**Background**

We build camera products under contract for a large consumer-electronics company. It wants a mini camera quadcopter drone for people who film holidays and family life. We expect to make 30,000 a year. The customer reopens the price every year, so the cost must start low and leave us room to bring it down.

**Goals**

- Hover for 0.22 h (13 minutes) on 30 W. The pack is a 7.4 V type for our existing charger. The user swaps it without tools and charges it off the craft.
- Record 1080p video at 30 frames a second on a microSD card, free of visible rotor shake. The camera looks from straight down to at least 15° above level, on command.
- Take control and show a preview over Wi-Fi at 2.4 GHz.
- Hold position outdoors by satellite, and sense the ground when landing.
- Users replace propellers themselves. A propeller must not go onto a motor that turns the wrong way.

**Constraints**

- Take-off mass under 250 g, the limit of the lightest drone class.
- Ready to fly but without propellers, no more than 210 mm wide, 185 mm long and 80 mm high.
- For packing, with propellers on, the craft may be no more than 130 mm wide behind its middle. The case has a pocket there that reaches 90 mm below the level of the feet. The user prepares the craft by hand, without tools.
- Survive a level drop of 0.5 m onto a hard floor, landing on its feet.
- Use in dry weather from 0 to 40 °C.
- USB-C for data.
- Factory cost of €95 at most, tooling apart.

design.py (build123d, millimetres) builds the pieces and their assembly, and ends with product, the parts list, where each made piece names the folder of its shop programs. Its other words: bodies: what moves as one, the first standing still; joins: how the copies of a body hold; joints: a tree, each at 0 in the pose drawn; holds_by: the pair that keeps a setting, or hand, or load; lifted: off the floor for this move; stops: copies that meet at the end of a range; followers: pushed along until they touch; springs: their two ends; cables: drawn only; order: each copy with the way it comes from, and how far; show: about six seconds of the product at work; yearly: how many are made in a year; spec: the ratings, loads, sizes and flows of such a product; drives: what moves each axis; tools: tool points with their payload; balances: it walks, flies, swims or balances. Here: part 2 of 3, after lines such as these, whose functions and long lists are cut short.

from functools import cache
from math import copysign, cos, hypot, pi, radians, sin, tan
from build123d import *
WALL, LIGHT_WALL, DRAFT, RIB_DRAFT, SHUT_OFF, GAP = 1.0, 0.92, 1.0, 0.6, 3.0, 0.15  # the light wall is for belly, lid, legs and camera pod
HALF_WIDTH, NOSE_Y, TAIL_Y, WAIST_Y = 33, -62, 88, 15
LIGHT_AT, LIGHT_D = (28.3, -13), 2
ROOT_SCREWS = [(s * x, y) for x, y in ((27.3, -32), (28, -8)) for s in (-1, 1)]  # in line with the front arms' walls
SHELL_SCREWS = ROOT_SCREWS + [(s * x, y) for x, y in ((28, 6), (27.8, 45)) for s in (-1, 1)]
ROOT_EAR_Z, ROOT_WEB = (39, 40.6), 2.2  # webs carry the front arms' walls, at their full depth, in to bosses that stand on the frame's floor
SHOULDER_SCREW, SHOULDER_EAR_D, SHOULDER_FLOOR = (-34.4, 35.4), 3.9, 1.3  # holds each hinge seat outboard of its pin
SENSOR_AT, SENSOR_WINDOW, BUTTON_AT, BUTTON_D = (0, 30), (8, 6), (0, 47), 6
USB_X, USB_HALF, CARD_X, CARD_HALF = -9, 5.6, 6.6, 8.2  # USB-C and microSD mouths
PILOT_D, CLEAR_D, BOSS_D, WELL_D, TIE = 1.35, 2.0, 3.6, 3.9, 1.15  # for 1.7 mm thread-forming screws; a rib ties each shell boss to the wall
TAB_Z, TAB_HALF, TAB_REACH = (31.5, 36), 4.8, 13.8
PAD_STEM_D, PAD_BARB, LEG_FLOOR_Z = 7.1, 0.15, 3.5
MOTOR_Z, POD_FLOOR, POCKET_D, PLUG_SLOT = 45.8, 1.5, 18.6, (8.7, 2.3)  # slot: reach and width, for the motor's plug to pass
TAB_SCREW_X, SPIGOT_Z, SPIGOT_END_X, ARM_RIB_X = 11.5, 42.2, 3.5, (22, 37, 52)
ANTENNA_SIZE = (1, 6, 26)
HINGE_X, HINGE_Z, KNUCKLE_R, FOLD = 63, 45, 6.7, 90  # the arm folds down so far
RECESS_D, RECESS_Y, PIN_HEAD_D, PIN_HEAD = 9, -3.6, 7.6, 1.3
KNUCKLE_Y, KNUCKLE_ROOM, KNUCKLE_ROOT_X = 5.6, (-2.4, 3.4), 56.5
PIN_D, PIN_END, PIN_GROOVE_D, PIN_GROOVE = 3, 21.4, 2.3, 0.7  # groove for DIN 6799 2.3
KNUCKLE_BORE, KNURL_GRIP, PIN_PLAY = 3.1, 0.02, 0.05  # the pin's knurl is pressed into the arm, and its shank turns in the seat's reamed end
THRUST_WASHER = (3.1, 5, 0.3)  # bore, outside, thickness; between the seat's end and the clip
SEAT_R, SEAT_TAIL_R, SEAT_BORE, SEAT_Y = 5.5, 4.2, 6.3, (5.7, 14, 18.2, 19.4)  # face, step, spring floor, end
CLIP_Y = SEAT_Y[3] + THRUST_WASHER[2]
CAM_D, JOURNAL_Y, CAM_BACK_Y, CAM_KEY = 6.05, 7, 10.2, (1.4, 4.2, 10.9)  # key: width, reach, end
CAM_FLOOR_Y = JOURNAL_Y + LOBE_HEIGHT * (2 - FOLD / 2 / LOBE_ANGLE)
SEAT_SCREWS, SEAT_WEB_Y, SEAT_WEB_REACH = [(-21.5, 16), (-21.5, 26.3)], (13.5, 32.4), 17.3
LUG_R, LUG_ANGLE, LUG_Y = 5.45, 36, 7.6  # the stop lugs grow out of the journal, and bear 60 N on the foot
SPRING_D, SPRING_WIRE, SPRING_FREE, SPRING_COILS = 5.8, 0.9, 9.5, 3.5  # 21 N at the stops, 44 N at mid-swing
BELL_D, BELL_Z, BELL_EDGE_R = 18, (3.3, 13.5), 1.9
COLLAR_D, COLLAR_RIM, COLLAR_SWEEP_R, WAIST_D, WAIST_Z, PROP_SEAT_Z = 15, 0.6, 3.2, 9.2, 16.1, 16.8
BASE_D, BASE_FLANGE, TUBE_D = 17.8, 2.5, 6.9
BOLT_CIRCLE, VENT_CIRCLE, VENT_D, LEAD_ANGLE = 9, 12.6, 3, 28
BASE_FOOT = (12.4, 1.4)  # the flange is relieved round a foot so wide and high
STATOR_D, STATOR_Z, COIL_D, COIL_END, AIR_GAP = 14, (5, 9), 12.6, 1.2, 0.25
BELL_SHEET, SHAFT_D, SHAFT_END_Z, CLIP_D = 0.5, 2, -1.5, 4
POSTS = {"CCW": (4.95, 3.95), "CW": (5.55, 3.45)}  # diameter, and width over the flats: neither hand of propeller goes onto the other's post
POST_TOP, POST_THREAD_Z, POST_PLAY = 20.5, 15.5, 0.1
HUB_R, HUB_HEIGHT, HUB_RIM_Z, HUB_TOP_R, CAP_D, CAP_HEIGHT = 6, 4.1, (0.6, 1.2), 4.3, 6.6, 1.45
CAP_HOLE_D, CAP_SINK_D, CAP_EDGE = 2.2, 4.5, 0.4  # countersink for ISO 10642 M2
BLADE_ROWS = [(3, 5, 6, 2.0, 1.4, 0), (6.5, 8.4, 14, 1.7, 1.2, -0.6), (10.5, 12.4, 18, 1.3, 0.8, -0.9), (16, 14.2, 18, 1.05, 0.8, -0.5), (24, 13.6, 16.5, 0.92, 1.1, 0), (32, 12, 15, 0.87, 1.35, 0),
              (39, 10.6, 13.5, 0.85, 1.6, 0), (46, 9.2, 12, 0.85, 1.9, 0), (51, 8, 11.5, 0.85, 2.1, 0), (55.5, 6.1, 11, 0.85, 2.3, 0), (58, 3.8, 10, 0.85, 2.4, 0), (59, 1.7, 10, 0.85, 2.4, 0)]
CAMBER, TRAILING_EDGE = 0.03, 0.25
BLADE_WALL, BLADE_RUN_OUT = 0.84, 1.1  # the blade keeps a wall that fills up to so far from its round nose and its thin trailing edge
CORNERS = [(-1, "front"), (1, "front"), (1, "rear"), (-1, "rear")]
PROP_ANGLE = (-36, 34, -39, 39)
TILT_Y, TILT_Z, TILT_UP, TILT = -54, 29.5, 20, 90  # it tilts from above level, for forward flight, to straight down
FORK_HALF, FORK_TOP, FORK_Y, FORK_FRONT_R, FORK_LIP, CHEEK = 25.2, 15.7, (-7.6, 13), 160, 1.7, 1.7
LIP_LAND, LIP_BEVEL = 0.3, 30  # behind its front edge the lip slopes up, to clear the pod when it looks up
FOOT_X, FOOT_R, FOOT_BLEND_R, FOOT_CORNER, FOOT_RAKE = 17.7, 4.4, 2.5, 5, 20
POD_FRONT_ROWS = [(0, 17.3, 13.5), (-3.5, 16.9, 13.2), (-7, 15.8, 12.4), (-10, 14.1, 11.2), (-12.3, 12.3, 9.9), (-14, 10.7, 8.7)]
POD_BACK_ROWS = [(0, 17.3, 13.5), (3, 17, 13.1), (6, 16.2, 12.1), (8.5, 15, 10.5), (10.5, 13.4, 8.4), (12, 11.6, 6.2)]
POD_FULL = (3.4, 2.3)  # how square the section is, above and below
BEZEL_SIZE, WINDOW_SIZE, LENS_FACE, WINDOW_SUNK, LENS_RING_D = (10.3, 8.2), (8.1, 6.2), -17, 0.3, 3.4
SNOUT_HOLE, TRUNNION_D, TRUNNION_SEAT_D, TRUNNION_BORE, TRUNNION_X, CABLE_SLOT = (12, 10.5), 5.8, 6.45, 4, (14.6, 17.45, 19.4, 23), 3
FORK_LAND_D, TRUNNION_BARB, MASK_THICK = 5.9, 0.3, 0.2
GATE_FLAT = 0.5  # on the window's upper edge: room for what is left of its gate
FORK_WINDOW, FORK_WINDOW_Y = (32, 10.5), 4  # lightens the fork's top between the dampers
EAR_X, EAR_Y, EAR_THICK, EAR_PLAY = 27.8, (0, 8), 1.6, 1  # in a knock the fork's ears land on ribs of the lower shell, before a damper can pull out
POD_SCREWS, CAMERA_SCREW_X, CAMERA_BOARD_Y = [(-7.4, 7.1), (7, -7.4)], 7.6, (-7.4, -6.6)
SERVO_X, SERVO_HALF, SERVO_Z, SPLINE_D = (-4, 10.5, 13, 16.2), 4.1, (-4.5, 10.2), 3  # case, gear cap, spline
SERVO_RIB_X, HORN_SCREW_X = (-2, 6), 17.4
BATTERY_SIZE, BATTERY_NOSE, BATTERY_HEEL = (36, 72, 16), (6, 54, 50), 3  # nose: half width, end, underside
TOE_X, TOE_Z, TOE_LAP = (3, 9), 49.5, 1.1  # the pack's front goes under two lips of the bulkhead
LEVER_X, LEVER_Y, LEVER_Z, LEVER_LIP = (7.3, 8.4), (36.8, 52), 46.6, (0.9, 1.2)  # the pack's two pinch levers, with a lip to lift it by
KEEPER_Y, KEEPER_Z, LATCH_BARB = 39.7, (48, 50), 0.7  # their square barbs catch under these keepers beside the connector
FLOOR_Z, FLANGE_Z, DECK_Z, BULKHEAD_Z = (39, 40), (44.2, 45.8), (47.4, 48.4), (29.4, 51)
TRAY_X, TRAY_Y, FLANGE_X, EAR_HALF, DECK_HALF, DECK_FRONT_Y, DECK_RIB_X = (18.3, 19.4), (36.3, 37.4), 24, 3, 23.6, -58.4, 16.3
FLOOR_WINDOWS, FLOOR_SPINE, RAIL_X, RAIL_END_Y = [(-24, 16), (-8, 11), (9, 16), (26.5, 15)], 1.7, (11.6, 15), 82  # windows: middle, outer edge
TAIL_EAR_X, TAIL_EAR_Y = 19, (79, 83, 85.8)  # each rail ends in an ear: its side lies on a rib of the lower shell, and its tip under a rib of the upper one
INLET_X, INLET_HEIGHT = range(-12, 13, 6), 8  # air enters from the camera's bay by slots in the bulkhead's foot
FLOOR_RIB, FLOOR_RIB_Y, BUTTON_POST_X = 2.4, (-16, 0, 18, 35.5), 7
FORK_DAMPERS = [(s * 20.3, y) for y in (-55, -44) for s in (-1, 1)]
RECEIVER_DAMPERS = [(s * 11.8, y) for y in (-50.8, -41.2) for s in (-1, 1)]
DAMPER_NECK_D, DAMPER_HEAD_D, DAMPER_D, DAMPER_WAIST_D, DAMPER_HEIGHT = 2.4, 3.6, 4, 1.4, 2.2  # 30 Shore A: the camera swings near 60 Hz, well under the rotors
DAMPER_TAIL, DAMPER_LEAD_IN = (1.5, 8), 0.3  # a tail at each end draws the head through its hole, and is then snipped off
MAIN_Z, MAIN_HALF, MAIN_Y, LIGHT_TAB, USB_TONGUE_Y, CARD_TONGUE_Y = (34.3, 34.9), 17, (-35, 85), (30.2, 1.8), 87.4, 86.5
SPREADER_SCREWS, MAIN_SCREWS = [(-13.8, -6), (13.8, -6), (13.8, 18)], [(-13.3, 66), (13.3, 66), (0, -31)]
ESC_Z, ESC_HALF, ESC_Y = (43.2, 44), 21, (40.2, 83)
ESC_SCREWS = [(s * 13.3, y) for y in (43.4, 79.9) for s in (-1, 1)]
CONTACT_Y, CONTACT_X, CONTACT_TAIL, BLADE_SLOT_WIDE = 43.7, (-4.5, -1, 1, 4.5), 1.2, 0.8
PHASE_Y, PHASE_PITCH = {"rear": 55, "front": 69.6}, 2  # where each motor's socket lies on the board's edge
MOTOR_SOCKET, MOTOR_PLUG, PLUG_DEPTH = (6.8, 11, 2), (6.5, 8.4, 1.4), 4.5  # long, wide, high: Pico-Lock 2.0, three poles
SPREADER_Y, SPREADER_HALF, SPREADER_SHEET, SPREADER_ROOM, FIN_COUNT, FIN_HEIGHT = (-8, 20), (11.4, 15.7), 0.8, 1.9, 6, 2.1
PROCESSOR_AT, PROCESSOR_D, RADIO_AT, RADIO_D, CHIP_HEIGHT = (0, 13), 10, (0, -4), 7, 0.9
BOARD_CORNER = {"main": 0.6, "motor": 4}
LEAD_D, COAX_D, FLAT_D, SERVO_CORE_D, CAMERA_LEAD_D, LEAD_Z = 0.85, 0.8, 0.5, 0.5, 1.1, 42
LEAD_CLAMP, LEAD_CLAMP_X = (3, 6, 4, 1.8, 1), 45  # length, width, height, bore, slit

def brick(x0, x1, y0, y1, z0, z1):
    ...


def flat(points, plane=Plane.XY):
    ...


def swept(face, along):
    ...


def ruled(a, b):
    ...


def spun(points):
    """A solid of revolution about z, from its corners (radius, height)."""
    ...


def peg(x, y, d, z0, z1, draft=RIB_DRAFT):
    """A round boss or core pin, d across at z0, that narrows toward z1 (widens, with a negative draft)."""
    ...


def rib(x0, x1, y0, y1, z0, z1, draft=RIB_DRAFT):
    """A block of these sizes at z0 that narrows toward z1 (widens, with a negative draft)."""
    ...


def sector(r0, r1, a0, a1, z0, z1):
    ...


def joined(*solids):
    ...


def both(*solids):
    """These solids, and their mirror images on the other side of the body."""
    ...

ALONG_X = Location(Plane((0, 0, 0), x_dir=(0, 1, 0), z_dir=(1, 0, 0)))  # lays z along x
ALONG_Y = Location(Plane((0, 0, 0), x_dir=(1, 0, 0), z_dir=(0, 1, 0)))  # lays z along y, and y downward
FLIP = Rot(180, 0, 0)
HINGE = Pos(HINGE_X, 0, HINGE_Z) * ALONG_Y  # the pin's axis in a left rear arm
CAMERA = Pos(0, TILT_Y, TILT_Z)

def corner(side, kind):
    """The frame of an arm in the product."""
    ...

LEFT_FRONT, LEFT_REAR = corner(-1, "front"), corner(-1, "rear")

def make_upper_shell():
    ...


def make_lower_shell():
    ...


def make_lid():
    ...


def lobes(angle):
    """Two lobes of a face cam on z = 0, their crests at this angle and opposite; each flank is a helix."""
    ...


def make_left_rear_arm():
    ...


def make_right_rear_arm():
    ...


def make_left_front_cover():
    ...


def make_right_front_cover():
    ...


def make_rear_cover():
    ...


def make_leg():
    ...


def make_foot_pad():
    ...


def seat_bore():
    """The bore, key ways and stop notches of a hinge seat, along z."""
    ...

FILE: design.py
@cache
def make_hinge_seat():
    """The same above and below its web, so that it serves both sides; z lies along the pin."""
    face, step, floor, end = SEAT_Y
    at = lambda x, y: ((p := (HINGES[0].inverse() * Pos(x, y, HINGE_Z)).position).X, p.Z)
    (x, y), edge, holes = SHELL_SCREWS[6], -TRAY_X[1] - 0.1, [at(*p) for p in SEAT_SCREWS + [SHELL_SCREWS[6], SHOULDER_SCREW]]
    with BuildPart() as seat:
        with BuildSketch(Plane.XZ):  # the web to the frame, and the ears for a shell screw and a shoulder screw
            Polygon(at(edge, SEAT_WEB_Y[0]), at(edge, SEAT_WEB_Y[1]), (0, floor - 0.5), (0, LUG_Y + 0.6), (SEAT_R + 2, LUG_Y + 0.6), at(-FLANGE_X, 19), at(-FLANGE_X, SEAT_WEB_Y[0]), align=None)
            Polygon((0, step - 1.5), (0, end - 0.4), at(x + 3, y - 5), at(x + 3, y + 3), at(x - 2.8, y + 3), at(x - 2.8, y - 8), (-SEAT_R + 0.3, step - 1), align=None)
            (u, v), r = holes[-1], SHOULDER_EAR_D / 2
            Polygon((u + r / 2, v), (u, v - r), (0, v - r), (0, floor - 0.5), (u + 1.5, v + 2 * r), (u, v + r), align=None)
            with Locations((u, v)):
                Circle(r)
            with Locations(holes):
                Circle(CLEAR_D / 2, mode=Mode.SUBTRACT)
            Rectangle(2 * SEAT_WEB_REACH, 60, mode=Mode.INTERSECT)
        extrude(amount=(FLANGE_Z[1] - FLANGE_Z[0]) / 2, both=True)
        add(spun([(0, face), (SEAT_R, face), (SEAT_R, step), (SEAT_TAIL_R, step + 1.3), (SEAT_TAIL_R, end), (0, end)]))
        add(swept(flat([(4, -3.5), (13, -0.6), (13, 0.6), (4, 3.5)], Plane.XY.offset(LUG_Y + 1.6)), (0, 0, WALL)))  # gusset
        add([*seat_bore(), peg(0, 0, 2 * SEAT_TAIL_R - 0.6, end, PIN_END + 1, 0)], mode=Mode.SUBTRACT)
    return seat.part


def toe_taper():
    """The room under the right lip of the bulkhead, from the lip down through the floor."""
    return rib(*TOE_X, -TRAY_Y[1] - 1, TOE_LAP - BATTERY_SIZE[1] / 2, BULKHEAD_Z[1], FLOOR_Z[0] - 1, -SHUT_OFF)


@cache
def make_frame():
    front_y, wall, out, (low, high) = -TRAY_Y[1], 0.5 - TRAY_X[1], 2.4, ROOT_EAR_Z
    with BuildPart() as side:
        with BuildSketch(Plane.XY.offset(FLANGE_Z[0])):  # the ear for the middle shell screw
            (x, y), end = SHELL_SCREWS[4], SEAT_WEB_Y[0] - 0.2
            Polygon((wall, y - EAR_HALF - 7), (wall, end), (-FLANGE_X, end), (x - out, y + EAR_HALF), (x - out, y - EAR_HALF), align=None)
        extrude(amount=FLANGE_Z[1] - FLANGE_Z[0], dir=(0, 0, 1))
        for x, y in ROOT_SCREWS[::2]:  # an ear between two gussets takes each wall of the front arm into the floor
            half = BOSS_D / 2 + 0.3 + TIE
            add(swept(flat([(wall, low), (wall, FLANGE_Z[1]), (wall - 2, FLANGE_Z[1]), (x - out, high + 0.6), (x - out, low)], Plane.XZ.offset(-y - half)), (0, -2 * half, 0)) & rib(0, -HALF_WIDTH, y - half, y + half, low, FLANGE_Z[1]))
            add(rib(-TRAY_X[1] - 0.1, -HALF_WIDTH, y - half + TIE, y + half - TIE, high, FLANGE_Z[1] + 1, -RIB_DRAFT), mode=Mode.SUBTRACT)
        add(brick(wall, SEAT_SCREWS[0][0], end - 3, SEAT_SCREWS[1][1], FLANGE_Z[0] - WALL, FLANGE_Z[0]))  # the flange runs on under the hinge seat
        for x, y in SEAT_SCREWS:  # bosses for the hinge seat
            add([peg(x, y, BOSS_D, FLANGE_Z[0], FLOOR_Z[1]), rib(x, -TRAY_X[1] + 0.5, y - 1.2, y + 1.2, FLANGE_Z[0], FLOOR_Z[1])])
            add(peg(x, y, PILOT_D + 0.03, FLANGE_Z[0], FLOOR_Z[0], 0.5), mode=Mode.SUBTRACT)
    with BuildPart() as frame:
        add(rib(-TRAY_X[1], TRAY_X[1], front_y + 0.5, TRAY_Y[1], FLANGE_Z[1], FLOOR_Z[0]))  # battery bay
        add(rib(-TRAY_X[0], TRAY_X[0], front_y, TRAY_Y[0], FLOOR_Z[1], FLANGE_Z[1] + 1, -RIB_DRAFT), mode=Mode.SUBTRACT)
        bulkhead = [(front_y - 0.15, DECK_Z[0]), (front_y + 0.02, BULKHEAD_Z[0]), (-TRAY_Y[0] - 0.1, BULKHEAD_Z[0]), (-TRAY_Y[0], FLOOR_Z[1] - 0.5), (-TRAY_Y[0] - 0.12, BULKHEAD_Z[1]), (front_y - 0.05, BULKHEAD_Z[1])]
        ends = joined(*(rib(-DECK_HALF, DECK_HALF, front_y - 5, front_y + 5, DECK_Z[0], z) for z in BULKHEAD_Z))
        add(swept(flat(bulkhead, Plane.YZ.offset(-DECK_HALF - 1)), (2 * DECK_HALF + 2, 0, 0)) & ends)
        add([rib(x - 2, x + 2, front_y - 1, front_y + 2, BULKHEAD_Z[0] + INLET_HEIGHT, BULKHEAD_Z[0] - 1, -DRAFT) for x in INLET_X], mode=Mode.SUBTRACT)
        add(rib(-DECK_HALF - 1, -TRAY_X[1], front_y - 1, front_y + 2, BULKHEAD_Z[0] + 4, BULKHEAD_Z[0] - 1, -DRAFT), mode=Mode.SUBTRACT)  # camera cables
        with BuildSketch(Plane.XY.offset(DECK_Z[0])) as deck:  # nose deck
            with Locations((0, (DECK_FRONT_Y + front_y + 0.5) / 2)):
                Rectangle(2 * DECK_HALF, front_y + 0.5 - DECK_FRONT_Y)
            fillet(deck.vertices().group_by(Axis.Y)[0], 3)
            with Locations((0, (DECK_FRONT_Y + front_y) / 2)):
                RectangleRounded(18, 15, 2, mode=Mode.SUBTRACT)
        extrude(amount=DECK_Z[1] - DECK_Z[0])
        add([*(Pos(x, y, DECK_Z[0]) * FLIP * damper_hole() for x, y in FORK_DAMPERS), *(Pos(x, y, DECK_Z[1]) * damper_hole() for x, y in RECEIVER_DAMPERS)], mode=Mode.SUBTRACT)
        add(both(brick(DECK_RIB_X - 0.5, DECK_RIB_X + 0.5, DECK_FRONT_Y + 1, front_y + 0.5, DECK_Z[1] - 0.2, BULKHEAD_Z[1])))
        with BuildSketch(Plane.XY.offset(FLOOR_Z[0] - 1)):  # lattice floor
            for y, outer in FLOOR_WINDOWS:
                with Locations([(s * (FLOOR_SPINE + outer) / 2, y) for s in (-1, 1)]):
                    RectangleRounded(outer - FLOOR_SPINE, 13.5, 2)
        extrude(amount=3, mode=Mode.SUBTRACT)
        add(both(brick(*RAIL_X, TRAY_Y[1] - 0.5, RAIL_END_Y, *FLOOR_Z), brick(RAIL_X[0], RAIL_X[0] + 1, TRAY_Y[1] - 0.5, RAIL_END_Y - 2, FLOOR_Z[1] - 0.2, FLOOR_Z[1] + 2)))  # rails for the motor board
        add([brick(-RAIL_X[1], RAIL_X[1], y - 1.5, y + 1.5, *FLOOR_Z) for y in (BUTTON_AT[1], RAIL_END_Y - 1.5)])
        add(both(brick(RAIL_X[0], TAIL_EAR_X, *TAIL_EAR_Y[:2], low, high), brick(*RAIL_X, *TAIL_EAR_Y[1:], low, high)))  # ears by which the shells carry the rails' ends
        add(both(peg(BUTTON_POST_X, BUTTON_AT[1], 1.8, MAIN_Z[1], FLOOR_Z[0] + 0.5, -DRAFT)))  # back the board behind the button, on each side of the link cable
        add([rib(0.2 - TRAY_X[1], TRAY_X[1] - 0.2, y - 0.55, y + 0.55, FLOOR_Z[0] - FLOOR_RIB, FLOOR_Z[0] + 0.2, -RIB_DRAFT) for y in FLOOR_RIB_Y])  # carry the hinges' moments across
        add(both(*side.solids()))
        add(both(toe_taper() & brick(0, TRAY_X[0], -TRAY_Y[0], 0, FLOOR_Z[0] - 1, FLOOR_Z[1] + 1)), mode=Mode.SUBTRACT)  # a window under each lip
        y = -TRAY_Y[0]
        lip = [(y - 0.5, FLOOR_Z[0]), (y, FLOOR_Z[0]), (y + 0.12, TOE_Z + 0.1), (0, TOE_Z + 0.1), (0, BULKHEAD_Z[1]), (y - 0.5, BULKHEAD_Z[1])]
        add(both(toe_taper() & swept(flat(lip, Plane.YZ), (TRAY_X[0], 0, 0))))
        face, (under, top) = LEVER_X[1] + 0.1, KEEPER_Z  # keepers for the battery's levers, on posts behind the bay
        post = face + LATCH_BARB + 0.2
        add(both(swept(flat([(face, under + 0.1), (post + 0.3, under + 0.1), (post + 0.3, top), (face + 0.6, top), (face, under + 0.8)], Plane.XZ.offset(-TRAY_Y[1] - 0.15)), (0, KEEPER_Y - TRAY_Y[1] - 0.25, 0)),
                 rib(0, RAIL_X[0] + 0.4, TRAY_Y[0] + 0.3, KEEPER_Y + 0.1, FLOOR_Z[0], top) & rib(post, HALF_WIDTH, 0, TAIL_Y, top, FLOOR_Z[0])))
        for x, y in ESC_SCREWS:
            add(peg(x, y, BOSS_D, ESC_Z[0], FLOOR_Z[0], -RIB_DRAFT))
            add(peg(x, y, PILOT_D + 0.03, ESC_Z[0], FLOOR_Z[0] - 1, 0.5), mode=Mode.SUBTRACT)
        for x, y in SPREADER_SCREWS + MAIN_SCREWS:
            add(peg(x, y, BOSS_D, MAIN_Z[1], FLOOR_Z[1], -RIB_DRAFT))
            add(peg(x, y, PILOT_D + 0.03, MAIN_Z[1], FLOOR_Z[0], 0.5), mode=Mode.SUBTRACT)  # blind, so that no screw can reach the battery
        add([peg(x, y, CLEAR_D, low - 1, FLANGE_Z[1] + 1, 0) for x, y in SHELL_SCREWS], mode=Mode.SUBTRACT)
    return frame.part


@cache
def make_hinge_cam():
    """Two lobes, whose flanks press the arm from mid-swing onto the open or the folded stop."""
    wide, reach, end = CAM_KEY
    with BuildPart() as cam:
        add([peg(0, 0, 2 * CAM_D, CAM_FLOOR_Y, CAM_BACK_Y, 0), *(Pos(Z=CAM_FLOOR_Y) * FLIP * lobe for lobe in lobes(0))])
        Cylinder(CAM_D / 2, 2 * SEAT_Y[1], mode=Mode.INTERSECT)
        add(brick(-reach, reach, -wide / 2, wide / 2, CAM_FLOOR_Y, end))
        add([peg(0, 0, PIN_D + 0.2, 0, PIN_END, 0), peg(0, 0, CAM_D, CAM_BACK_Y, PIN_END, 0)], mode=Mode.SUBTRACT)
    return cam.part


@cache
def make_hinge_spring():
    with BuildPart() as spring:  # the coil's envelope at its fitted length
        with BuildSketch():
            Circle(SPRING_D / 2)
            Circle(SPRING_D / 2 - SPRING_WIRE, mode=Mode.SUBTRACT)
        extrude(amount=SEAT_Y[2] - CAM_BACK_Y)
    return spring.part


def pin_profile():
    """The hinge pin as headed, before its knurl is rolled and its groove is cut."""
    r, knurl, head, under = (PIN_D - PIN_PLAY) / 2, (KNUCKLE_BORE + KNURL_GRIP) / 2, PIN_HEAD_D / 2, RECESS_Y
    top = under - PIN_HEAD
    return [(0, top + 0.5), (1.2, top + 0.5), (1.6, top), (head - 0.8, top), (head, top + 0.4), (head, under), (knurl, under), (knurl, KNUCKLE_Y), (r, KNUCKLE_Y + 0.3), (r, PIN_END - 0.3), (r - 0.3, PIN_END), (0, PIN_END)]


@cache
def make_hinge_pin():
    with BuildPart() as pin:
        revolve(flat(pin_profile(), Plane.XZ), Axis.Z)
        add(sector(PIN_GROOVE_D / 2, PIN_D, 0, 360, CLIP_Y, CLIP_Y + PIN_GROOVE), mode=Mode.SUBTRACT)
    return pin.part


@cache
def make_thrust_washer():
    return ring(*THRUST_WASHER)


def damper_hole():
    """A hole for a damper's neck, with a lead-in in the face z = 0."""
    r, lead = DAMPER_NECK_D / 2, DAMPER_LEAD_IN
    return spun([(0, 0.2), (r + lead + 0.2, 0.2), (r, -lead), (r, -2 * WALL), (0, -2 * WALL)])


def damper(tail):
    """A damper with this length of pull tail on each head."""
    neck, head, r, h, thin = DAMPER_NECK_D / 2, DAMPER_HEAD_D / 2, DAMPER_D / 2, DAMPER_HEIGHT / 2, DAMPER_TAIL[0] / 2
    tip = h + WALL + 1.1
    half = [(DAMPER_WAIST_D / 2, 0.3), (DAMPER_WAIST_D / 2 + 0.3, h - 0.6), (r, h - 0.55), (r, h), (neck, h), (neck, h + WALL), (head, h + WALL), (head, h + WALL + 0.3), (thin, tip), (thin, tip + tail), (0, tip + tail)]
    with BuildPart() as part:
        revolve(flat([(x, -z) for x, z in reversed(half)] + half, Plane.XZ), Axis.Z)
    return part.part


@cache
def make_damper():
    return damper(0.2)  # as fitted, with the stubs of its tails


# ================================================================ the bought motor; its bearings, teeth and single magnets are left undrawn
def ring(inner, outer, high):
    with BuildPart() as part:
        with BuildSketch():
            Circle(outer / 2)
            Circle(inner / 2, mode=Mode.SUBTRACT)
        extrude(amount=high)
    return part.part


@cache
def make_motor_stator():
    bore, foot, tube, coil, core, (low, high) = SHAFT_D / 2 + 0.02, BASE_FOOT[0] / 2, TUBE_D / 2, COIL_D / 2, STATOR_D / 2, STATOR_Z
    base = [(bore, 0), (foot, 0), (foot, BASE_FOOT[1]), (BASE_D / 2, BASE_FOOT[1]), (BASE_D / 2, BASE_FLANGE - 0.2), (BASE_D / 2 - 0.2, BASE_FLANGE), (tube, BASE_FLANGE)]
    wound = [(tube, low - COIL_END), (coil, low - COIL_END), (coil, low), (core, low), (core, high), (coil, high), (coil, high + COIL_END), (bore, high + COIL_END)]
    with BuildPart() as stator:
        revolve(flat(base + wound, Plane.XZ), Axis.Z)
        with BuildSketch():  # four M2 on a 9 mm circle, the foot of a 14 mm motor; vents, one of them for the leads
            with PolarLocations(BOLT_CIRCLE / 2, 4, 45):
                Circle(1)
            with PolarLocations(VENT_CIRCLE / 2, 4):
                Circle(VENT_D / 2)
        extrude(amount=BASE_FLANGE, mode=Mode.SUBTRACT)
    return stator.part


def bell_form(inset, z0):
    with BuildPart() as form:
        add(peg(0, 0, BELL_D - 2 * inset, z0, BELL_Z[1] - inset, 0))
        fillet(form.edges().sort_by(Axis.Z)[-1], BELL_EDGE_R - inset)
    return form.part


@cache
def make_motor_bell():
    with BuildPart() as bell:
        add(bell_form(0, BELL_Z[0]))
        add(bell_form(BELL_SHEET, 0), mode=Mode.SUBTRACT)
        add(sector(STATOR_D / 2 + AIR_GAP, (BELL_D - BELL_SHEET) / 2, 0, 360, *STATOR_Z))  # magnets
        add([peg(0, 0, SHAFT_D, SHAFT_END_Z, BELL_Z[1], 0), peg(0, 0, CLIP_D, -0.5, -0.05, 0), peg(0, 0, CLIP_D, STATOR_Z[1] + COIL_END + 0.05, BELL_Z[1], 0)])  # shaft, clip and hub
    return bell.part


def collar(hand):
    """The motor's propeller seat."""
    rim, post, flats = BELL_Z[1] + COLLAR_RIM, POSTS[hand][0] / 2, POSTS[hand][1] / 2
    with BuildPart() as part:
        with BuildSketch(Plane.XZ):
            with BuildLine():
                Polyline((WAIST_D / 2, WAIST_Z), (WAIST_D / 2, PROP_SEAT_Z), (post, PROP_SEAT_Z), (post, POST_TOP - 0.3), (post - 0.3, POST_TOP), (1, POST_TOP), (1, POST_THREAD_Z), (0.8, POST_THREAD_Z), (0.8, POST_THREAD_Z - 1),
                         (0, POST_THREAD_Z - 1), (0, BELL_Z[1]), (COLLAR_D / 2, BELL_Z[1]), (COLLAR_D / 2, rim))
                RadiusArc((COLLAR_D / 2, rim), (WAIST_D / 2, WAIST_Z), COLLAR_SWEEP_R)
            make_face()
        revolve(axis=Axis.Z)
        cut = [(flats, PROP_SEAT_Z), (WAIST_D, PROP_SEAT_Z), (WAIST_D, POST_TOP), (flats - 0.3, POST_TOP), (flats, POST_TOP - 0.3)]
        add([swept(flat(cut, Plane.YZ.offset(-5)), (10, 0, 0)).rotate(Axis.Z, a) for a in (0, 180)], mode=Mode.SUBTRACT)  # drive flats
    return part.part


@cache
def make_ccw_collar():
    return collar("CCW")


@cache
def make_cw_collar():
    return collar("CW")


# ================================================================ propellers
def blade_section(radius, chord, pitch, thick, height, sweep):
    """A cambered aerofoil with an elliptic nose, which lies toward +y, and a tail that runs out to a thin edge."""
    run = min(BLADE_RUN_OUT / chord, 0.25)  # as a share of the chord, like x from the nose
    stations = [run * k for k in (0, 0.1, 0.45, 1)] + [run + (1 - 2 * run) * k for k in (0.15, 0.5, 0.85)] + [1 - run * k for k in (1, 0.5, 0)]
    def point(x, side):
        nose, tail = max(0, 1 - x / run), max(0, 1 - (1 - x) / run)
        across = BLADE_WALL * (1 - nose ** 2) ** 0.5 - (BLADE_WALL - TRAILING_EDGE) * tail ** 2 + (thick - BLADE_WALL) * 2.6 * x ** 0.5 * (1 - x)
        along, slope = (0.5 - x) * chord, tan(radians(pitch)) + 4 * CAMBER * (2 * x - 1)
        return Vector(radius, sweep + along * cos(radians(pitch)), height + along * sin(radians(pitch)) + 4 * CAMBER * chord * x * (1 - x) + side * across / 2 * hypot(1, slope))
    skin = [point(stations[abs(k)], copysign(1, k)) for k in range(-9, 10)]
    steps = (0, 2, 4, 6.5, 10, 15.5, 21, 24.5, 27, 29.5)
    return Wire([Edge.make_spline(skin, parameters=[copysign(steps[abs(k)], k) for k in range(-9, 10)]), Edge.make_line(skin[-1], skin[0])])


@cache
def blade():
    return Solid.make_loft([blade_section(*row) for row in BLADE_ROWS])


@cache
def anticlockwise(hand):
    """An anticlockwise propeller, bored for the post of this hand."""
    with BuildPart() as propeller:
        with BuildSketch(Plane.XZ):
            with BuildLine():
                Polyline((HUB_TOP_R, HUB_HEIGHT), (0, HUB_HEIGHT), (0, 0), (WAIST_D / 2 + 0.3, 0), (HUB_R, HUB_RIM_Z[0]), (HUB_R, HUB_RIM_Z[1]), (HUB_R - 0.5, HUB_RIM_Z[1] + 0.4))
                RadiusArc((HUB_R - 0.5, HUB_RIM_Z[1] + 0.4), (HUB_TOP_R, HUB_HEIGHT), -3.5)
            make_face()
        revolve(axis=Axis.Z)
        with PolarLocations(0, 2):
            add(blade())
        with BuildSketch(Plane.XY.offset(-1)):  # the seat with its two flats
            Circle((POSTS[hand][0] + POST_PLAY) / 2)
            Rectangle(10, POSTS[hand][1] + POST_PLAY, mode=Mode.INTERSECT)
        extrude(amount=HUB_HEIGHT + 2, mode=Mode.SUBTRACT)
    return propeller.part


@cache
def make_ccw_propeller():
    return anticlockwise("CCW")


@cache
def make_cw_propeller():
    with BuildPart() as propeller:
        add(anticlockwise("CW"))
        mirror(about=Plane.XZ, mode=Mode.REPLACE)
    return propeller.part


@cache
def make_hub_cap():
    with BuildPart() as cap:
        add(peg(0, 0, CAP_D, 0, CAP_HEIGHT, 0))
        chamfer(cap.edges().sort_by(Axis.Z)[-1], CAP_EDGE)
        with Locations((0, 0, CAP_HEIGHT)):
            CounterSinkHole(CAP_HOLE_D / 2, CAP_SINK_D / 2, counter_sink_angle=90)
    return cap.part


# ================================================================ camera
def oval(y, half_w, half_h, full):
    """A rounded outline across the line of sight; full: 2 an ellipse, more is squarer, above and below."""
    points = []
    for k in range(32):
        c, s = cos(2 * pi * k / 32), sin(2 * pi * k / 32)
        n = full[0] if s > 0 else full[1]
        r = (abs(c) ** n + abs(s) ** n) ** (-1 / n)
        points.append(Vector(half_w * r * c, y, half_h * r * s))
    points = points[24:] + points[:24]
    return Wire([Edge.make_spline(points, periodic=True, parameters=list(range(33)))])


@cache
def pod_skin(half, inset):
    """One half of the camera pod, less inset all over; a room runs past the joint."""
    rows, way = (POD_FRONT_ROWS, -1) if half == "front" else (POD_BACK_ROWS, 1)
    wires = []
    for k, (y, w, h) in enumerate(rows):
        a, b = rows[max(k - 1, 0)], rows[min(k + 1, len(rows) - 1)]
        lean = [(a[i] - b[i]) / abs(b[0] - a[0]) * (k > 0) for i in (1, 2)]
        back = inset * (1.15 if k == len(rows) - 1 else 0.5 if k == 0 else lean[1] / hypot(1, lean[1]))
        wires.append(oval(y - way * back, *(size - inset * hypot(1, t) + back * t for size, t in zip((w, h), lean)), POD_FULL))
    return Solid.make_loft(wires)


def pod_half(half, inner):
    """A half shell with its share of the two trunnion bosses; inner: its bosses and ribs."""
    way, (x0, x1, _, _) = (-1 if half == "front" else 1), TRUNNION_X
    bosses = [(ALONG_X * peg(0, 0, 2 * FOOT_R - 0.6, s * x0, s * x1, 0)) & brick(-20, 20, 0, way * 9, -9, 9) for s in (-1, 1)]
    webs = [pod_rib(s * (x0 + 0.02), s * 20, 0.32 - FOOT_R, FOOT_R - 0.32, 0, way * 14) for s in (-1, 1)]
    with BuildPart() as shell:
        add(pod_skin(half, 0))
        add(pod_skin(half, LIGHT_WALL).cut(*inner, *webs), mode=Mode.SUBTRACT)
        add(bosses)
        add([ALONG_X * peg(0, 0, TRUNNION_D + 0.2, s * (x0 - 0.2), s * 20, 0) for s in (-1, 1)], mode=Mode.SUBTRACT)
        add([ALONG_X * peg(0, 0, TRUNNION_D + 0.2, s * (x1 - 1.1), s * x1, -22) for s in (-1, 1)], mode=Mode.SUBTRACT)  # lead-in, and room for the trunnion's barb
    return shell.part


def pod_peg(x, z, d, y0, y1, draft=RIB_DRAFT):
    return ALONG_Y * peg(x, -z, d, y0, y1, draft)


def pod_rib(x0, x1, z0, z1, y0, y1):
    return ALONG_Y * rib(x0, x1, -z0, -z1, y0, y1, -RIB_DRAFT)


@cache
def make_pod_front():
    nose, top = POD_FRONT_ROWS[-1][0], POD_FRONT_ROWS[0][2]
    inner = [pod_peg(s * CAMERA_SCREW_X, 0, BOSS_D, CAMERA_BOARD_Y[0], nose, -RIB_DRAFT) for s in (-1, 1)]
    inner += [pod_peg(x, z, BOSS_D, 0, nose, -RIB_DRAFT) for x, z in POD_SCREWS]
    inner += [pod_rib(x - 0.55, x + 0.55, 5.6, top, -SERVO_HALF - 0.05, nose) for x in SERVO_RIB_X]
    with BuildPart() as pod:
        add(pod_half("front", inner))
        add([pod_peg(x, z, BOSS_D, 0, 1, 0) for x, z in POD_SCREWS])  # pilots for the back
        add([pod_peg(x, z, PILOT_D + 0.03, 1, -6.5, 0.5) for x, z in POD_SCREWS], mode=Mode.SUBTRACT)
        add([pod_peg(s * CAMERA_SCREW_X, 0, PILOT_D + 0.03, CAMERA_BOARD_Y[0], nose + WALL + 0.2, 0.5) for s in (-1, 1)], mode=Mode.SUBTRACT)
        with BuildSketch(Plane.XZ.offset(-nose + 1)):
            RectangleRounded(SNOUT_HOLE[0] - 1, SNOUT_HOLE[1], 3.5)
        extrude(amount=-WALL - 1.5, mode=Mode.SUBTRACT)
    return pod.part


@cache
def make_pod_back():
    tail, top = POD_BACK_ROWS[-1][0], POD_BACK_ROWS[0][2]
    inner = [pod_peg(x, z, WELL_D + 2 * WALL - 0.4, 0, tail, -RIB_DRAFT) for x, z in POD_SCREWS]
    for x in SERVO_RIB_X:  # the servo's cradle
        inner += [pod_rib(x - 0.55, x + 0.55, SERVO_Z[0] - 1.5, top, SERVO_HALF + 0.05, tail), pod_rib(x - 0.55, x + 0.55, SERVO_Z[0] - 1.5, SERVO_Z[0] - 0.1, 0.5, tail), pod_rib(x - 0.55, x + 0.55, SERVO_Z[1] + 0.1, top, 0.5, tail)]
    inner += [pod_rib(SERVO_X[0] - 1.2, SERVO_X[0] - 0.1, 1.5, 4, 0.5, tail), pod_rib(SERVO_X[1] + 0.1, SERVO_X[1] + 1.2, 5, top, 0.5, tail)]
    with BuildPart() as pod:
        add(pod_half("back", inner))
        for x, z in POD_SCREWS:
            add([pod_peg(x, z, BOSS_D + 0.1, -1, 1, 0), pod_peg(x, z, CLEAR_D, 0, 3, 0), pod_peg(x, z, WELL_D - 0.3, 2.2, tail + 1, -RIB_DRAFT)], mode=Mode.SUBTRACT)
    return pod.part

@cache
def make_bezel():
    nose = POD_FRONT_ROWS[-1][0]
    with BuildPart() as bezel:
        add(Solid.make_loft([oval(nose, *BEZEL_SIZE, (2.5, 2.7)), oval(LENS_FACE, BEZEL_SIZE[0] - 0.7, BEZEL_SIZE[1] - 0.5, (2.7, 3))], ruled=True))
        fillet(bezel.faces().sort_by(Axis.Y)[0].edges(), 0.5)
        with BuildSketch(Plane.XZ.offset(-nose)):  # spigot
            RectangleRounded(SNOUT_HOLE[0] - 1.15, SNOUT_HOLE[1] - 0.15, 3.45)
        extrude(amount=-WALL)
        add(swept(Face(oval(LENS_FACE - 1, *WINDOW_SIZE, (3.2, 3.2))), (0, 1 + WINDOW_SUNK + WALL + 0.1 + MASK_THICK, 0)), mode=Mode.SUBTRACT)
        add(pod_peg(0, 0, 8, LENS_FACE, nose + 2, 0), mode=Mode.SUBTRACT)
    return bezel.part


def window_outline(y):
    return Face(oval(y, WINDOW_SIZE[0] - 0.1, WINDOW_SIZE[1] - 0.1, (3.2, 3.2)))


@cache
def make_camera_window():
    with BuildPart() as window:  # flat and polished on both faces
        extrude(window_outline(LENS_FACE + WINDOW_SUNK), WALL + 0.1, dir=(0, 1, 0))
        split(bisect_by=Plane.XY.offset(WINDOW_SIZE[1] - GATE_FLAT), keep=Keep.BOTTOM)
    return window.part


@cache
def make_lens_mask():
    with BuildPart() as mask:  # a black film behind the window keeps stray light from the lens
        with BuildSketch():
            add(ALONG_Y.inverse() * window_outline(0))
            Circle(LENS_RING_D / 2, mode=Mode.SUBTRACT)
        extrude(amount=MASK_THICK, dir=(0, 0, 1))
    return mask.part


def fork_front(back):
    """All that lies behind the fork's curved front, set back."""
    return peg(0, FORK_Y[0] + FORK_FRONT_R, 2 * (FORK_FRONT_R - back), -20, 30, 0)


@cache
def make_fork():
    (front, back), inner, eye = FORK_Y, FORK_HALF - CHEEK, FOOT_R + 0.3
    lean = (back + 1 - front) * tan(radians(RIB_DRAFT))
    throat = lambda y, half, top: flat([(-half, -9), (half, -9), (half, top), (-half, top)], Plane.XZ.offset(-y))
    with BuildPart() as lip:
        add(brick(-inner - 0.2, inner + 0.2, front - 1, back, FOOT_R + 1, FORK_TOP - FORK_LIP))
        fillet(lip.edges().filter_by(Axis.Y).group_by(Axis.Z)[-1], 2.5)
        bevel = peg(0, front + FORK_FRONT_R, 2 * (FORK_FRONT_R - LIP_LAND), FORK_TOP - FORK_LIP, FORK_TOP, 90 - LIP_BEVEL)
        add(bevel & ALONG_Y * rib(-FOOT_X, FOOT_X, -2 * FORK_TOP, 0, 0, front - 1, DRAFT))
    with BuildPart() as foot:  # a round boss that sweeps out into its cheek
        with BuildSketch(Plane.XY):
            with BuildLine():
                Polyline((inner + 0.3, FOOT_R + FOOT_BLEND_R), (inner + 1, FOOT_R + FOOT_BLEND_R), (inner + 1, 0), (FOOT_X, 0), (FOOT_X, FOOT_R), (inner + 0.3 - FOOT_BLEND_R, FOOT_R))
                TangentArc((inner + 0.3 - FOOT_BLEND_R, FOOT_R), (inner + 0.3, FOOT_R + FOOT_BLEND_R), tangent=(1, 0))
            make_face()
        revolve(axis=Axis.X)
    with BuildPart() as room:
        add(ruled(throat(front - 1, inner, FORK_TOP - WALL - lean), throat(back + 1, inner + lean, FORK_TOP - WALL)))
        add([(brick(-30, 30, front - 2, back, FOOT_R + 5, 20) - fork_front(1.3)) - lip.part, *both(foot.part)], mode=Mode.SUBTRACT)
    with BuildPart() as fork:
        with BuildSketch(Plane.YZ):  # the cheeks' outline
            with BuildLine():
                Polyline((-eye, 0), (front, FOOT_R + 2), (front, FORK_TOP), (back, FORK_TOP), (back, FORK_TOP - 3), (eye, eye), (eye, 0))
                ThreePointArc((eye, 0), (0, -eye), (-eye, 0))
            make_face()
        extrude(amount=FORK_HALF, both=True)
        fillet(fork.edges().filter_by(Axis.Y).group_by(Axis.Z)[-1], 0.8)
        with BuildSketch(Plane.XZ.rotated((-FOOT_RAKE, 0, 0))) as section:  # the feet's round corners
            with Locations((0, -FOOT_R - 0.15)):
                Rectangle(2 * FORK_HALF + 0.3, 2 * FORK_TOP, align=(Align.CENTER, Align.MIN))
            fillet(section.vertices().group_by(Axis.Y)[0], FOOT_CORNER)
        extrude(amount=2 * back, both=True, mode=Mode.INTERSECT)
        add(fork_front(0), mode=Mode.INTERSECT)
        add(room.part, mode=Mode.SUBTRACT)
        add([ALONG_X * peg(0, 0, FORK_LAND_D, -30, 30, 0), *both(ALONG_X * peg(0, 0, TRUNNION_SEAT_D - 0.05, TRUNNION_X[2], 30, 0))], mode=Mode.SUBTRACT)
        add([brick(x, copysign(30, x), 0, 9, -CABLE_SLOT / 2, CABLE_SLOT / 2) for x in (1 - FOOT_X, TRUNNION_X[2])], mode=Mode.SUBTRACT)  # the left foot is slit right through for the leads; the right has the horn's key way
        add(both(ALONG_X * rib(*EAR_Y, FORK_TOP - EAR_THICK, FORK_TOP - 0.3, inner + 0.5, EAR_X)))
        add([Pos(x, y - TILT_Y, FORK_TOP) * damper_hole() for x, y in FORK_DAMPERS], mode=Mode.SUBTRACT)
        with BuildSketch(Plane.XY.offset(FORK_TOP)):
            with Locations((0, FORK_WINDOW_Y)):
                RectangleRounded(*FORK_WINDOW, 3)
        extrude(amount=-2 * WALL, mode=Mode.SUBTRACT)
    return fork.part


def trunnion_body(start, *barb):
    """A journal for the pod, and a head that seats on the step in the fork's foot."""
    _, _, step, end = TRUNNION_X
    r, seat = TRUNNION_D / 2, TRUNNION_SEAT_D / 2
    return spun([(0, start), (r - 0.3, start), (r, start + 0.3), *barb, (r, step), (seat - 0.15, step), (seat, step + 0.4), (seat, end), (0, end)])


@cache
def make_trunnion():
    r, tip, face = TRUNNION_D / 2, FORK_LAND_D / 2 + TRUNNION_BARB, FOOT_X - 0.12
    with BuildPart() as trunnion:  # a split bush: the cables are laid in from the side, and its barb springs out behind the fork's foot
        add(trunnion_body(TRUNNION_X[0], (r, face - 0.8), (tip, face - 0.1), (tip, face), (r, face)))
        add([peg(0, 0, TRUNNION_BORE + 0.05, TRUNNION_X[3], 0, 0.5), ALONG_X * rib(-CABLE_SLOT / 2, CABLE_SLOT / 2, 0, 30, 0, 9, -DRAFT)], mode=Mode.SUBTRACT)
    return trunnion.part


@cache
def make_servo_horn():
    with BuildPart() as horn:
        add([trunnion_body(SERVO_X[2] + 0.4), brick(0, FOOT_R - 0.3, -CABLE_SLOT / 2 + 0.02, CABLE_SLOT / 2 - 0.02, TRUNNION_X[2] + 0.2, TRUNNION_X[3] - 0.7)])
        add([spline(0, SERVO_X[3]), peg(0, 0, 1.8, 0, 30, 0), peg(0, 0, 3.6, HORN_SCREW_X, 30, -RIB_DRAFT)], mode=Mode.SUBTRACT)
    return horn.part


def spline(z0, z1):
    """The servo's output spline, twelve teeth."""
    return swept(flat([((SPLINE_D / 2 - 0.2 * (k % 2)) * cos(k * pi / 12), (SPLINE_D / 2 - 0.2 * (k % 2)) * sin(k * pi / 12), z0) for k in range(24)]), (0, 0, z1 - z0))


@cache
def make_servo_case():
    with BuildPart() as case:
        add(brick(SERVO_X[0], SERVO_X[1], -SERVO_HALF, SERVO_HALF, *SERVO_Z))
        fillet(case.edges().filter_by(Axis.X), 0.8)
        add(ALONG_X * peg(0, 0, 7, SERVO_X[1], SERVO_X[2], 0))
        add(ALONG_X * peg(0, 0, SPLINE_D + 0.1, SERVO_X[1] - 2, SERVO_X[2], 0), mode=Mode.SUBTRACT)
    return case.part


@cache
def make_servo_output():
    with BuildPart() as output:
        add([peg(0, 0, SPLINE_D + 0.04, SERVO_X[1] - 1.95, SERVO_X[2] + 0.2, 0), spline(SERVO_X[2], SERVO_X[3])])
        add(peg(0, 0, 1.6, SERVO_X[3] - 4, SERVO_X[3], 0), mode=Mode.SUBTRACT)
    return output.part


@cache
def make_camera_module():
    front, back = CAMERA_BOARD_Y
    with BuildPart() as module:
        with BuildSketch(Plane.XZ.offset(-back)):
            RectangleRounded(20, 10, 1.5)
            with Locations([(s * CAMERA_SCREW_X, 0) for s in (-1, 1)]):
                Circle(CLEAR_D / 2, mode=Mode.SUBTRACT)
        extrude(amount=back - front)
        add([brick(-4.2, 4.2, front - 3.6, front, -4.2, 4.2), pod_peg(0, 0, 7, front, LENS_FACE + 1.9, 0)])
        add(pod_peg(0, 0, LENS_RING_D, LENS_FACE, LENS_FACE + 2.3, 0), mode=Mode.SUBTRACT)
    return module.part


# ================================================================ supply and electronics
def blade_slot(x):
    return 2 * blade_half(x) + 0.6


def blade_half(x):
    """The outer blades carry the current, the inner ones the pack's thermistor."""
    return 1.8 if abs(x) > 2 else 1


def contact_blades(thicker, wider, z0):
    return [brick(x - 0.3 - thicker, x + 0.3 + thicker, CONTACT_Y - blade_half(x) - wider, CONTACT_Y + blade_half(x) + wider, z0, BATTERY_NOSE[2] + 4 + wider) for x in CONTACT_X]


@cache
def make_battery():
    (wide, long, high), (nose, end, chin), (inner, outer), (tip, root) = BATTERY_SIZE, BATTERY_NOSE, LEVER_X, LEVER_Y
    top, point, under = FLOOR_Z[1] + high, outer + 0.1 + LATCH_BARB, KEEPER_Z[0]
    barb = [(inner, LEVER_Z), (outer, LEVER_Z), (point, under - 0.2), (point, under), (inner, under)]
    heel = [(long / 2 - BATTERY_HEEL, FLOOR_Z[1]), (long / 2, FLOOR_Z[1]), (long / 2, FLOOR_Z[1] + BATTERY_HEEL)]
    with BuildPart() as battery:
        add(brick(-wide / 2, wide / 2, -long / 2, long / 2, FLOOR_Z[1], top))
        fillet(battery.edges(), 1.2)
        add(swept(flat(heel, Plane.YZ.offset(-wide)), (2 * wide, 0, 0)), mode=Mode.SUBTRACT)  # clears the bay's wall as the pack swings in
        add(both(brick(TOE_X[0] - 0.7, TOE_X[1] + 0.7, -long, TOE_LAP + 0.6 - long / 2, TOE_Z, top + 1)), mode=Mode.SUBTRACT)
        add([brick(-nose, nose, long / 2 - 2, end, chin, top), brick(-outer, outer, root, end, LEVER_Z, top)])
        add(both(brick(inner, outer, tip, root, LEVER_Z, top), brick(outer, outer + LEVER_LIP[0], tip + 2, root - 2, top - LEVER_LIP[1], top),
                 swept(flat(barb, Plane.XZ.offset(-TRAY_Y[1] - 0.1)), (0, KEEPER_Y - TRAY_Y[1], 0))))
        add(contact_blades(0.01, 0.3, chin - 1), mode=Mode.SUBTRACT)
    return battery.part


@cache
def make_battery_connector():
    with BuildPart() as connector:  # its four blades go on down through the board as solder tails
        add([brick(0.2 - BATTERY_NOSE[0], BATTERY_NOSE[0] - 0.2, CONTACT_Y - 2.6, CONTACT_Y + 2.6, ESC_Z[1], BATTERY_NOSE[2] - 0.3), *contact_blades(0, 0, ESC_Z[0] - CONTACT_TAIL)])
    return connector.part


def plug_body(grow, reach):
    """The motor plug's housing from its tip to reach, with a key along one side; x = 0 is the socket's mouth."""
    _, wide, high = MOTOR_PLUG
    z = MOTOR_SOCKET[2] / 2
    return joined(brick(-PLUG_DEPTH, reach, -wide / 2 - grow, wide / 2 + grow, z - high / 2 - grow, z + high / 2 + grow), brick(-PLUG_DEPTH, reach, 0, wide / 2 + 0.6 + grow, z - grow, z + high / 2 + grow))


@cache
def make_motor_socket():
    long, wide, high = MOTOR_SOCKET
    with BuildPart() as socket:  # its contacts and solder tabs are left undrawn
        add(brick(-long, 0, -wide / 2, wide / 2, 0, high))
        add(plug_body(-0.01, 1), mode=Mode.SUBTRACT)
    return socket.part


@cache
def make_motor_plug():
    with BuildPart() as plug:
        add(plug_body(0, MOTOR_PLUG[0] - PLUG_DEPTH))
    return plug.part


def main_outline():
    (front, back), (x, half), y = MAIN_Y, LIGHT_TAB, LIGHT_AT[1]
    tongues = [p for at, wide, end in ((CARD_X, CARD_HALF - 0.4, CARD_TONGUE_Y), (USB_X, USB_HALF - 0.4, USB_TONGUE_Y)) for p in ((at + wide, back), (at + wide, end), (at - wide, end), (at - wide, back))]
    return [(-MAIN_HALF, front), (MAIN_HALF, front), (MAIN_HALF, y - half), (x, y - half), (x, y + half), (MAIN_HALF, y + half), (MAIN_HALF, back), *tongues, (-MAIN_HALF, back)]


def esc_outline():
    return [(-ESC_HALF, ESC_Y[0]), (ESC_HALF, ESC_Y[0]), (ESC_HALF, ESC_Y[1]), (-ESC_HALF, ESC_Y[1])]


def board_face(outline, radius):
    with BuildSketch() as face:
        Polygon(*outline, align=None)
        fillet(face.vertices(), radius)
    return face.face()


def board(outline, radius, holes, thick):
    with BuildPart() as part:
        extrude(board_face(outline, radius), thick, dir=(0, 0, 1))
        with Locations(holes):
            Hole(CLEAR_D / 2)
    return part.part


@cache
def make_main_board():
    return board(main_outline(), BOARD_CORNER["main"], SPREADER_SCREWS + MAIN_SCREWS, MAIN_Z[1] - MAIN_Z[0])


@cache
def make_motor_board():
    with BuildPart() as part:
        add(board(esc_outline(), BOARD_CORNER["motor"], ESC_SCREWS, ESC_Z[1] - ESC_Z[0]))
        with BuildSketch():  # plated slots for the battery connector's tails
            for x in CONTACT_X:
                with Locations((x, CONTACT_Y)):
                    SlotOverall(blade_slot(x), BLADE_SLOT_WIDE, rotation=90)
        extrude(amount=ESC_Z[1] - ESC_Z[0], mode=Mode.SUBTRACT)
    return part.part


def spreader_outline():
    """A finned hat section; z = 0 lies on the main board."""
    (inner, outer), t, deep = SPREADER_HALF, SPREADER_SHEET, SPREADER_ROOM
    pitch, fins = (2 * inner - t) / (FIN_COUNT - 1), []
    for k in range(FIN_COUNT):
        x = -inner + k * pitch
        fins += [(x, -deep - t), (x, -deep - t - FIN_HEIGHT), (x + t, -deep - t - FIN_HEIGHT), (x + t, -deep - t)]
    return [(-outer, 0), (-outer, -t), (-inner, -t), *fins[1:-1], (inner, -t), (outer, -t), (outer, 0), (inner - t, 0), (inner - t, -deep), (t - inner, -deep), (t - inner, 0)]


@cache
def make_heat_spreader():
    with BuildPart() as spreader:
        extrude(flat(spreader_outline(), Plane.XZ.offset(-SPREADER_Y[0])), SPREADER_Y[1] - SPREADER_Y[0], dir=(0, 1, 0))
        with Locations(SPREADER_SCREWS):
            Hole(CLEAR_D / 2)
    return spreader.part


def tile(wide, high):
    with BuildPart() as part:
        Box(wide, wide, high, align=(Align.CENTER, Align.CENTER, Align.MAX))
    return part.part


@cache
def make_video_processor():
    return tile(PROCESSOR_D, CHIP_HEIGHT)


@cache
def make_radio_chip():
    return tile(RADIO_D, CHIP_HEIGHT)


@cache
def make_thermal_pad():
    return tile(RADIO_D, SPREADER_ROOM - CHIP_HEIGHT)


RECEIVER_Y, RECEIVER_Z = (RECEIVER_DAMPERS[0][1] + RECEIVER_DAMPERS[-1][1]) / 2, DECK_Z[1] + DAMPER_HEIGHT


@cache
def make_satellite_receiver():
    with BuildPart() as receiver:
        with BuildSketch():
            RectangleRounded(29, 15.6, 2)
            with Locations([(x, y - RECEIVER_Y) for x, y in RECEIVER_DAMPERS]):
                Circle(DAMPER_NECK_D / 2, mode=Mode.SUBTRACT)
        extrude(amount=WALL)
        with BuildSketch(Plane.XY.offset(WALL)):  # ceramic patch
            RectangleRounded(15, 15, 1.5)
        extrude(amount=3.2)
        add([brick(-6, 6, -6, 6, -1.6, 0), brick(10.5, 14.5, -2.6, 2.6, WALL, WALL + 1.8)])  # shield can and socket
    return receiver.part


@cache
def make_antenna():
    with BuildPart() as antenna:
        Box(*ANTENNA_SIZE, align=(Align.CENTER, Align.CENTER, Align.MIN))
    return antenna.part


@cache
def make_lead_clamp():
    long, wide, high, bore, slit = LEAD_CLAMP
    with BuildPart() as clamp:  # grips the motor leads in a rear arm, ahead of the hinge; they are laid in through its slit
        with BuildSketch(Plane.YZ):
            RectangleRounded(wide, high, 0.6)
            Circle(bore / 2, mode=Mode.SUBTRACT)
            Rectangle(slit, high, align=(Align.CENTER, Align.MIN), mode=Mode.SUBTRACT)
        extrude(amount=long / 2, both=True)
    return clamp.part


# ================================================================ standard parts
def cross_recess(top, wide):
    return [rib(-wide / 2, wide / 2, -0.25, 0.25, top + 0.01, top - 0.8, 12).rotate(Axis.Z, a) for a in (0, 90)]


@cache
def pan_screw(d, long, head_d, head, point):
    with BuildPart() as screw:
        revolve(flat([(0, -long), (d / 2 - point[0], -long), (d / 2, point[1] - long), (d / 2, 0), (head_d / 2, 0), (head_d / 2, head * 0.5), (head_d / 3, head), (0, head)], Plane.XZ), Axis.Z)
        add(cross_recess(head, d), mode=Mode.SUBTRACT)
    return screw.part


def make_short_screw():
    return pan_screw(1.7, 5, 3.2, 1.4, (0.7, 1.36))


def make_board_screw():
    return pan_screw(1.7, 4, 3.2, 1.4, (0.7, 1.36))


def make_shell_screw():
    return pan_screw(1.7, 8, 3.2, 1.4, (0.7, 1.36))


def make_shoulder_screw():
    return pan_screw(1.7, 12, 3.2, 1.4, (0.7, 1.36))


def make_motor_screw():
    return pan_screw(2, 4, 4, 1.6, (0.25, 0.25))


def make_horn_screw():
    return pan_screw(1.6, 4, 3.2, 1.3, (0.2, 0.2))


@cache
def make_propeller_screw():
    with BuildPart() as screw:
        revolve(flat([(0, -6), (0.8, -6), (1, -5.8), (1, -1.24), (2.24, 0), (0, 0)], Plane.XZ), Axis.Z)
        with BuildSketch():
            RegularPolygon(0.65, 6, major_radius=False)
        extrude(amount=-0.9, mode=Mode.SUBTRACT)
    return screw.part


def e_clip(groove, outside, thick):
    with BuildPart() as clip:
        with BuildSketch():
            Circle(outside / 2)
            Circle(groove / 2, mode=Mode.SUBTRACT)
            Rectangle(outside, 0.82 * groove, align=(Align.MIN, Align.CENTER), mode=Mode.SUBTRACT)
        extrude(amount=thick)
    return clip.part


@cache
def make_hinge_clip():
    return e_clip(PIN_GROOVE_D, 6, 0.6)


# ================================================================ places
ARMS = [corner(*c) for c in CORNERS]
MOTORS = [arm * Pos(Z=MOTOR_Z) * Rot(Z=-side * LEAD_ANGLE) for arm, (side, _) in zip(ARMS, CORNERS)]
ROTORS = [Pos(arm.position) * Pos(Z=MOTOR_Z) * Rot(Z=angle) for arm, angle in zip(ARMS, PROP_ANGLE)]
HINGES = [LEFT_REAR * HINGE, corner(1, "rear") * Pos(HINGE_X, 0, HINGE_Z) * FLIP * ALONG_Y]
DAMPERS = [Pos(x, y, DECK_Z[0] - DAMPER_HEIGHT / 2) for x, y in FORK_DAMPERS] + [Pos(x, y, DECK_Z[1] + DAMPER_HEIGHT / 2) for x, y in RECEIVER_DAMPERS]
PLUGS = [Pos(side * ESC_HALF, PHASE_Y[kind], ESC_Z[1]) * Rot(Z=90 - 90 * side) for side, kind in CORNERS]

if __name__ == "__main__":
    assembly = Compound(children=[
        Location() * make_upper_shell(),  # Upper shell-1
        Location() * make_lower_shell(),  # Lower shell-1
        Location() * make_lid(),  # Lid-1
        Location() * make_frame(),  # Frame-1
        ARMS[3] * make_left_rear_arm(),  # Left rear arm-1
        ARMS[2] * make_right_rear_arm(),  # Right rear arm-1
        ARMS[0] * make_left_front_cover(),  # Left front wire cover-1
        ARMS[1] * make_right_front_cover(),  # Right front wire cover-1
        *[arm * make_rear_cover() for arm in ARMS[2:]],  # Rear wire cover
        *[arm * Pos(LEAD_CLAMP_X, 0, LEAD_Z) * make_lead_clamp() for arm in ARMS[2:]],  # Lead clamp
        *[arm * make_leg() for arm in ARMS],  # Leg
        *[arm * make_foot_pad() for arm in ARMS],  # Foot pad
        *[arm * Pos(TAB_SCREW_X, 0, TAB_Z[1] - 1.2) * FLIP * make_short_screw() for arm in ARMS],  # Leg screw
        *[arm * Pos(Z=LEG_FLOOR_Z + WALL) * make_antenna() for arm in ARMS[:2]],  # Antenna
        *[hinge * make_hinge_seat() for hinge in HINGES],  # Hinge seat
        *[Pos(s * x, y, FLANGE_Z[1]) * make_short_screw() for s in (1, -1) for x, y in SEAT_SCREWS],  # Hinge screw
        *[hinge * make_hinge_pin() for hinge in HINGES],  # Hinge pin
        *[hinge * make_hinge_cam() for hinge in HINGES],  # Hinge cam
        *[hinge * Pos(Z=CAM_BACK_Y) * make_hinge_spring() for hinge in HINGES],  # Hinge spring
        *[hinge * Pos(Z=SEAT_Y[3]) * make_thrust_washer() for hinge in HINGES],  # Thrust washer
        *[hinge * Pos(Z=CLIP_Y) * Rot(Z=turn) * make_hinge_clip() for hinge, turn in zip(HINGES, (-90, 90))],  # Hinge clip
        *[motor * make_motor_stator() for motor in MOTORS],  # Motor stator
        *[motor * Rot(Z=45 + 90 * k) * Pos(BOLT_CIRCLE / 2, 0, -POD_FLOOR) * FLIP * make_motor_screw() for motor in MOTORS for k in range(4)],  # Motor screw, nylon patch
        *[rotor * make_motor_bell() for rotor in ROTORS],  # Motor bell
        *[rotor * make_ccw_collar() for rotor in ROTORS[0::2]],  # Hub collar CCW
        *[rotor * make_cw_collar() for rotor in ROTORS[1::2]],  # Hub collar CW
        *[rotor * Pos(Z=PROP_SEAT_Z) * make_ccw_propeller() for rotor in ROTORS[0::2]],  # Propeller CCW
        *[rotor * Pos(Z=PROP_SEAT_Z) * make_cw_propeller() for rotor in ROTORS[1::2]],  # Propeller CW
        *[rotor * Pos(Z=PROP_SEAT_Z + HUB_HEIGHT) * make_hub_cap() for rotor in ROTORS],  # Hub cap
        *[rotor * Pos(Z=PROP_SEAT_Z + HUB_HEIGHT + CAP_HEIGHT) * make_propeller_screw() for rotor in ROTORS],  # Propeller screw, nylon patch
        CAMERA * make_fork(),  # Camera fork-1
        CAMERA * make_pod_front(),  # Camera pod front-1
        CAMERA * make_pod_back(),  # Camera pod back-1
        CAMERA * make_bezel(),  # Bezel-1
        CAMERA * make_camera_window(),  # Camera window-1
        CAMERA * Pos(0, LENS_FACE + WINDOW_SUNK + WALL + 0.1) * ALONG_Y * make_lens_mask(),  # Lens mask-1
        CAMERA * make_camera_module(),  # Camera module-1
        CAMERA * make_servo_case(),  # Tilt servo case-1
        CAMERA * ALONG_X * make_servo_output(),  # Tilt servo output-1
        CAMERA * ALONG_X * make_servo_horn(),  # Servo horn-1
        CAMERA * ALONG_X * Pos(Z=HORN_SCREW_X) * make_horn_screw(),  # Horn screw, thread lock-1
        CAMERA * ALONG_X * FLIP * make_trunnion(),  # Trunnion-1
        *[CAMERA * Pos(s * CAMERA_SCREW_X, CAMERA_BOARD_Y[1], 0) * ALONG_Y * make_short_screw() for s in (-1, 1)],  # Camera screw
        *[CAMERA * Pos(x, 2.2, z) * ALONG_Y * make_short_screw() for x, z in POD_SCREWS],  # Pod screw
        *[place * make_damper() for place in DAMPERS],  # Damper
        Pos(0, RECEIVER_Y, RECEIVER_Z) * make_satellite_receiver(),  # Satellite receiver-1
        Location() * make_battery(),  # Battery-1
        Location() * make_battery_connector(),  # Battery connector-1
        Pos(Z=ESC_Z[0]) * make_motor_board(),  # Motor board-1
        *[place * make_motor_socket() for place in PLUGS],  # Motor socket
        *[place * make_motor_plug() for place in PLUGS],  # Motor plug
        Pos(Z=MAIN_Z[0]) * make_main_board(),  # Main board-1
        Pos(*PROCESSOR_AT, MAIN_Z[0]) * make_video_processor(),  # Video processor-1
        Pos(*RADIO_AT, MAIN_Z[0]) * make_radio_chip(),  # Radio chip-1
        *[Pos(x, y, MAIN_Z[0] - CHIP_HEIGHT) * make_thermal_pad() for x, y in (PROCESSOR_AT, RADIO_AT)],  # Thermal pad
        Pos(Z=MAIN_Z[0]) * make_heat_spreader(),  # Heat spreader-1
        *[Pos(x, y, ESC_Z[1]) * make_short_screw() for x, y in ESC_SCREWS],  # Motor board screw
        *[Pos(x, y, MAIN_Z[0]) * FLIP * make_board_screw() for x, y in MAIN_SCREWS],  # Main board screw
        *[Pos(x, y, MAIN_Z[0] - SPREADER_SHEET) * FLIP * make_short_screw() for x, y in SPREADER_SCREWS],  # Spreader screw
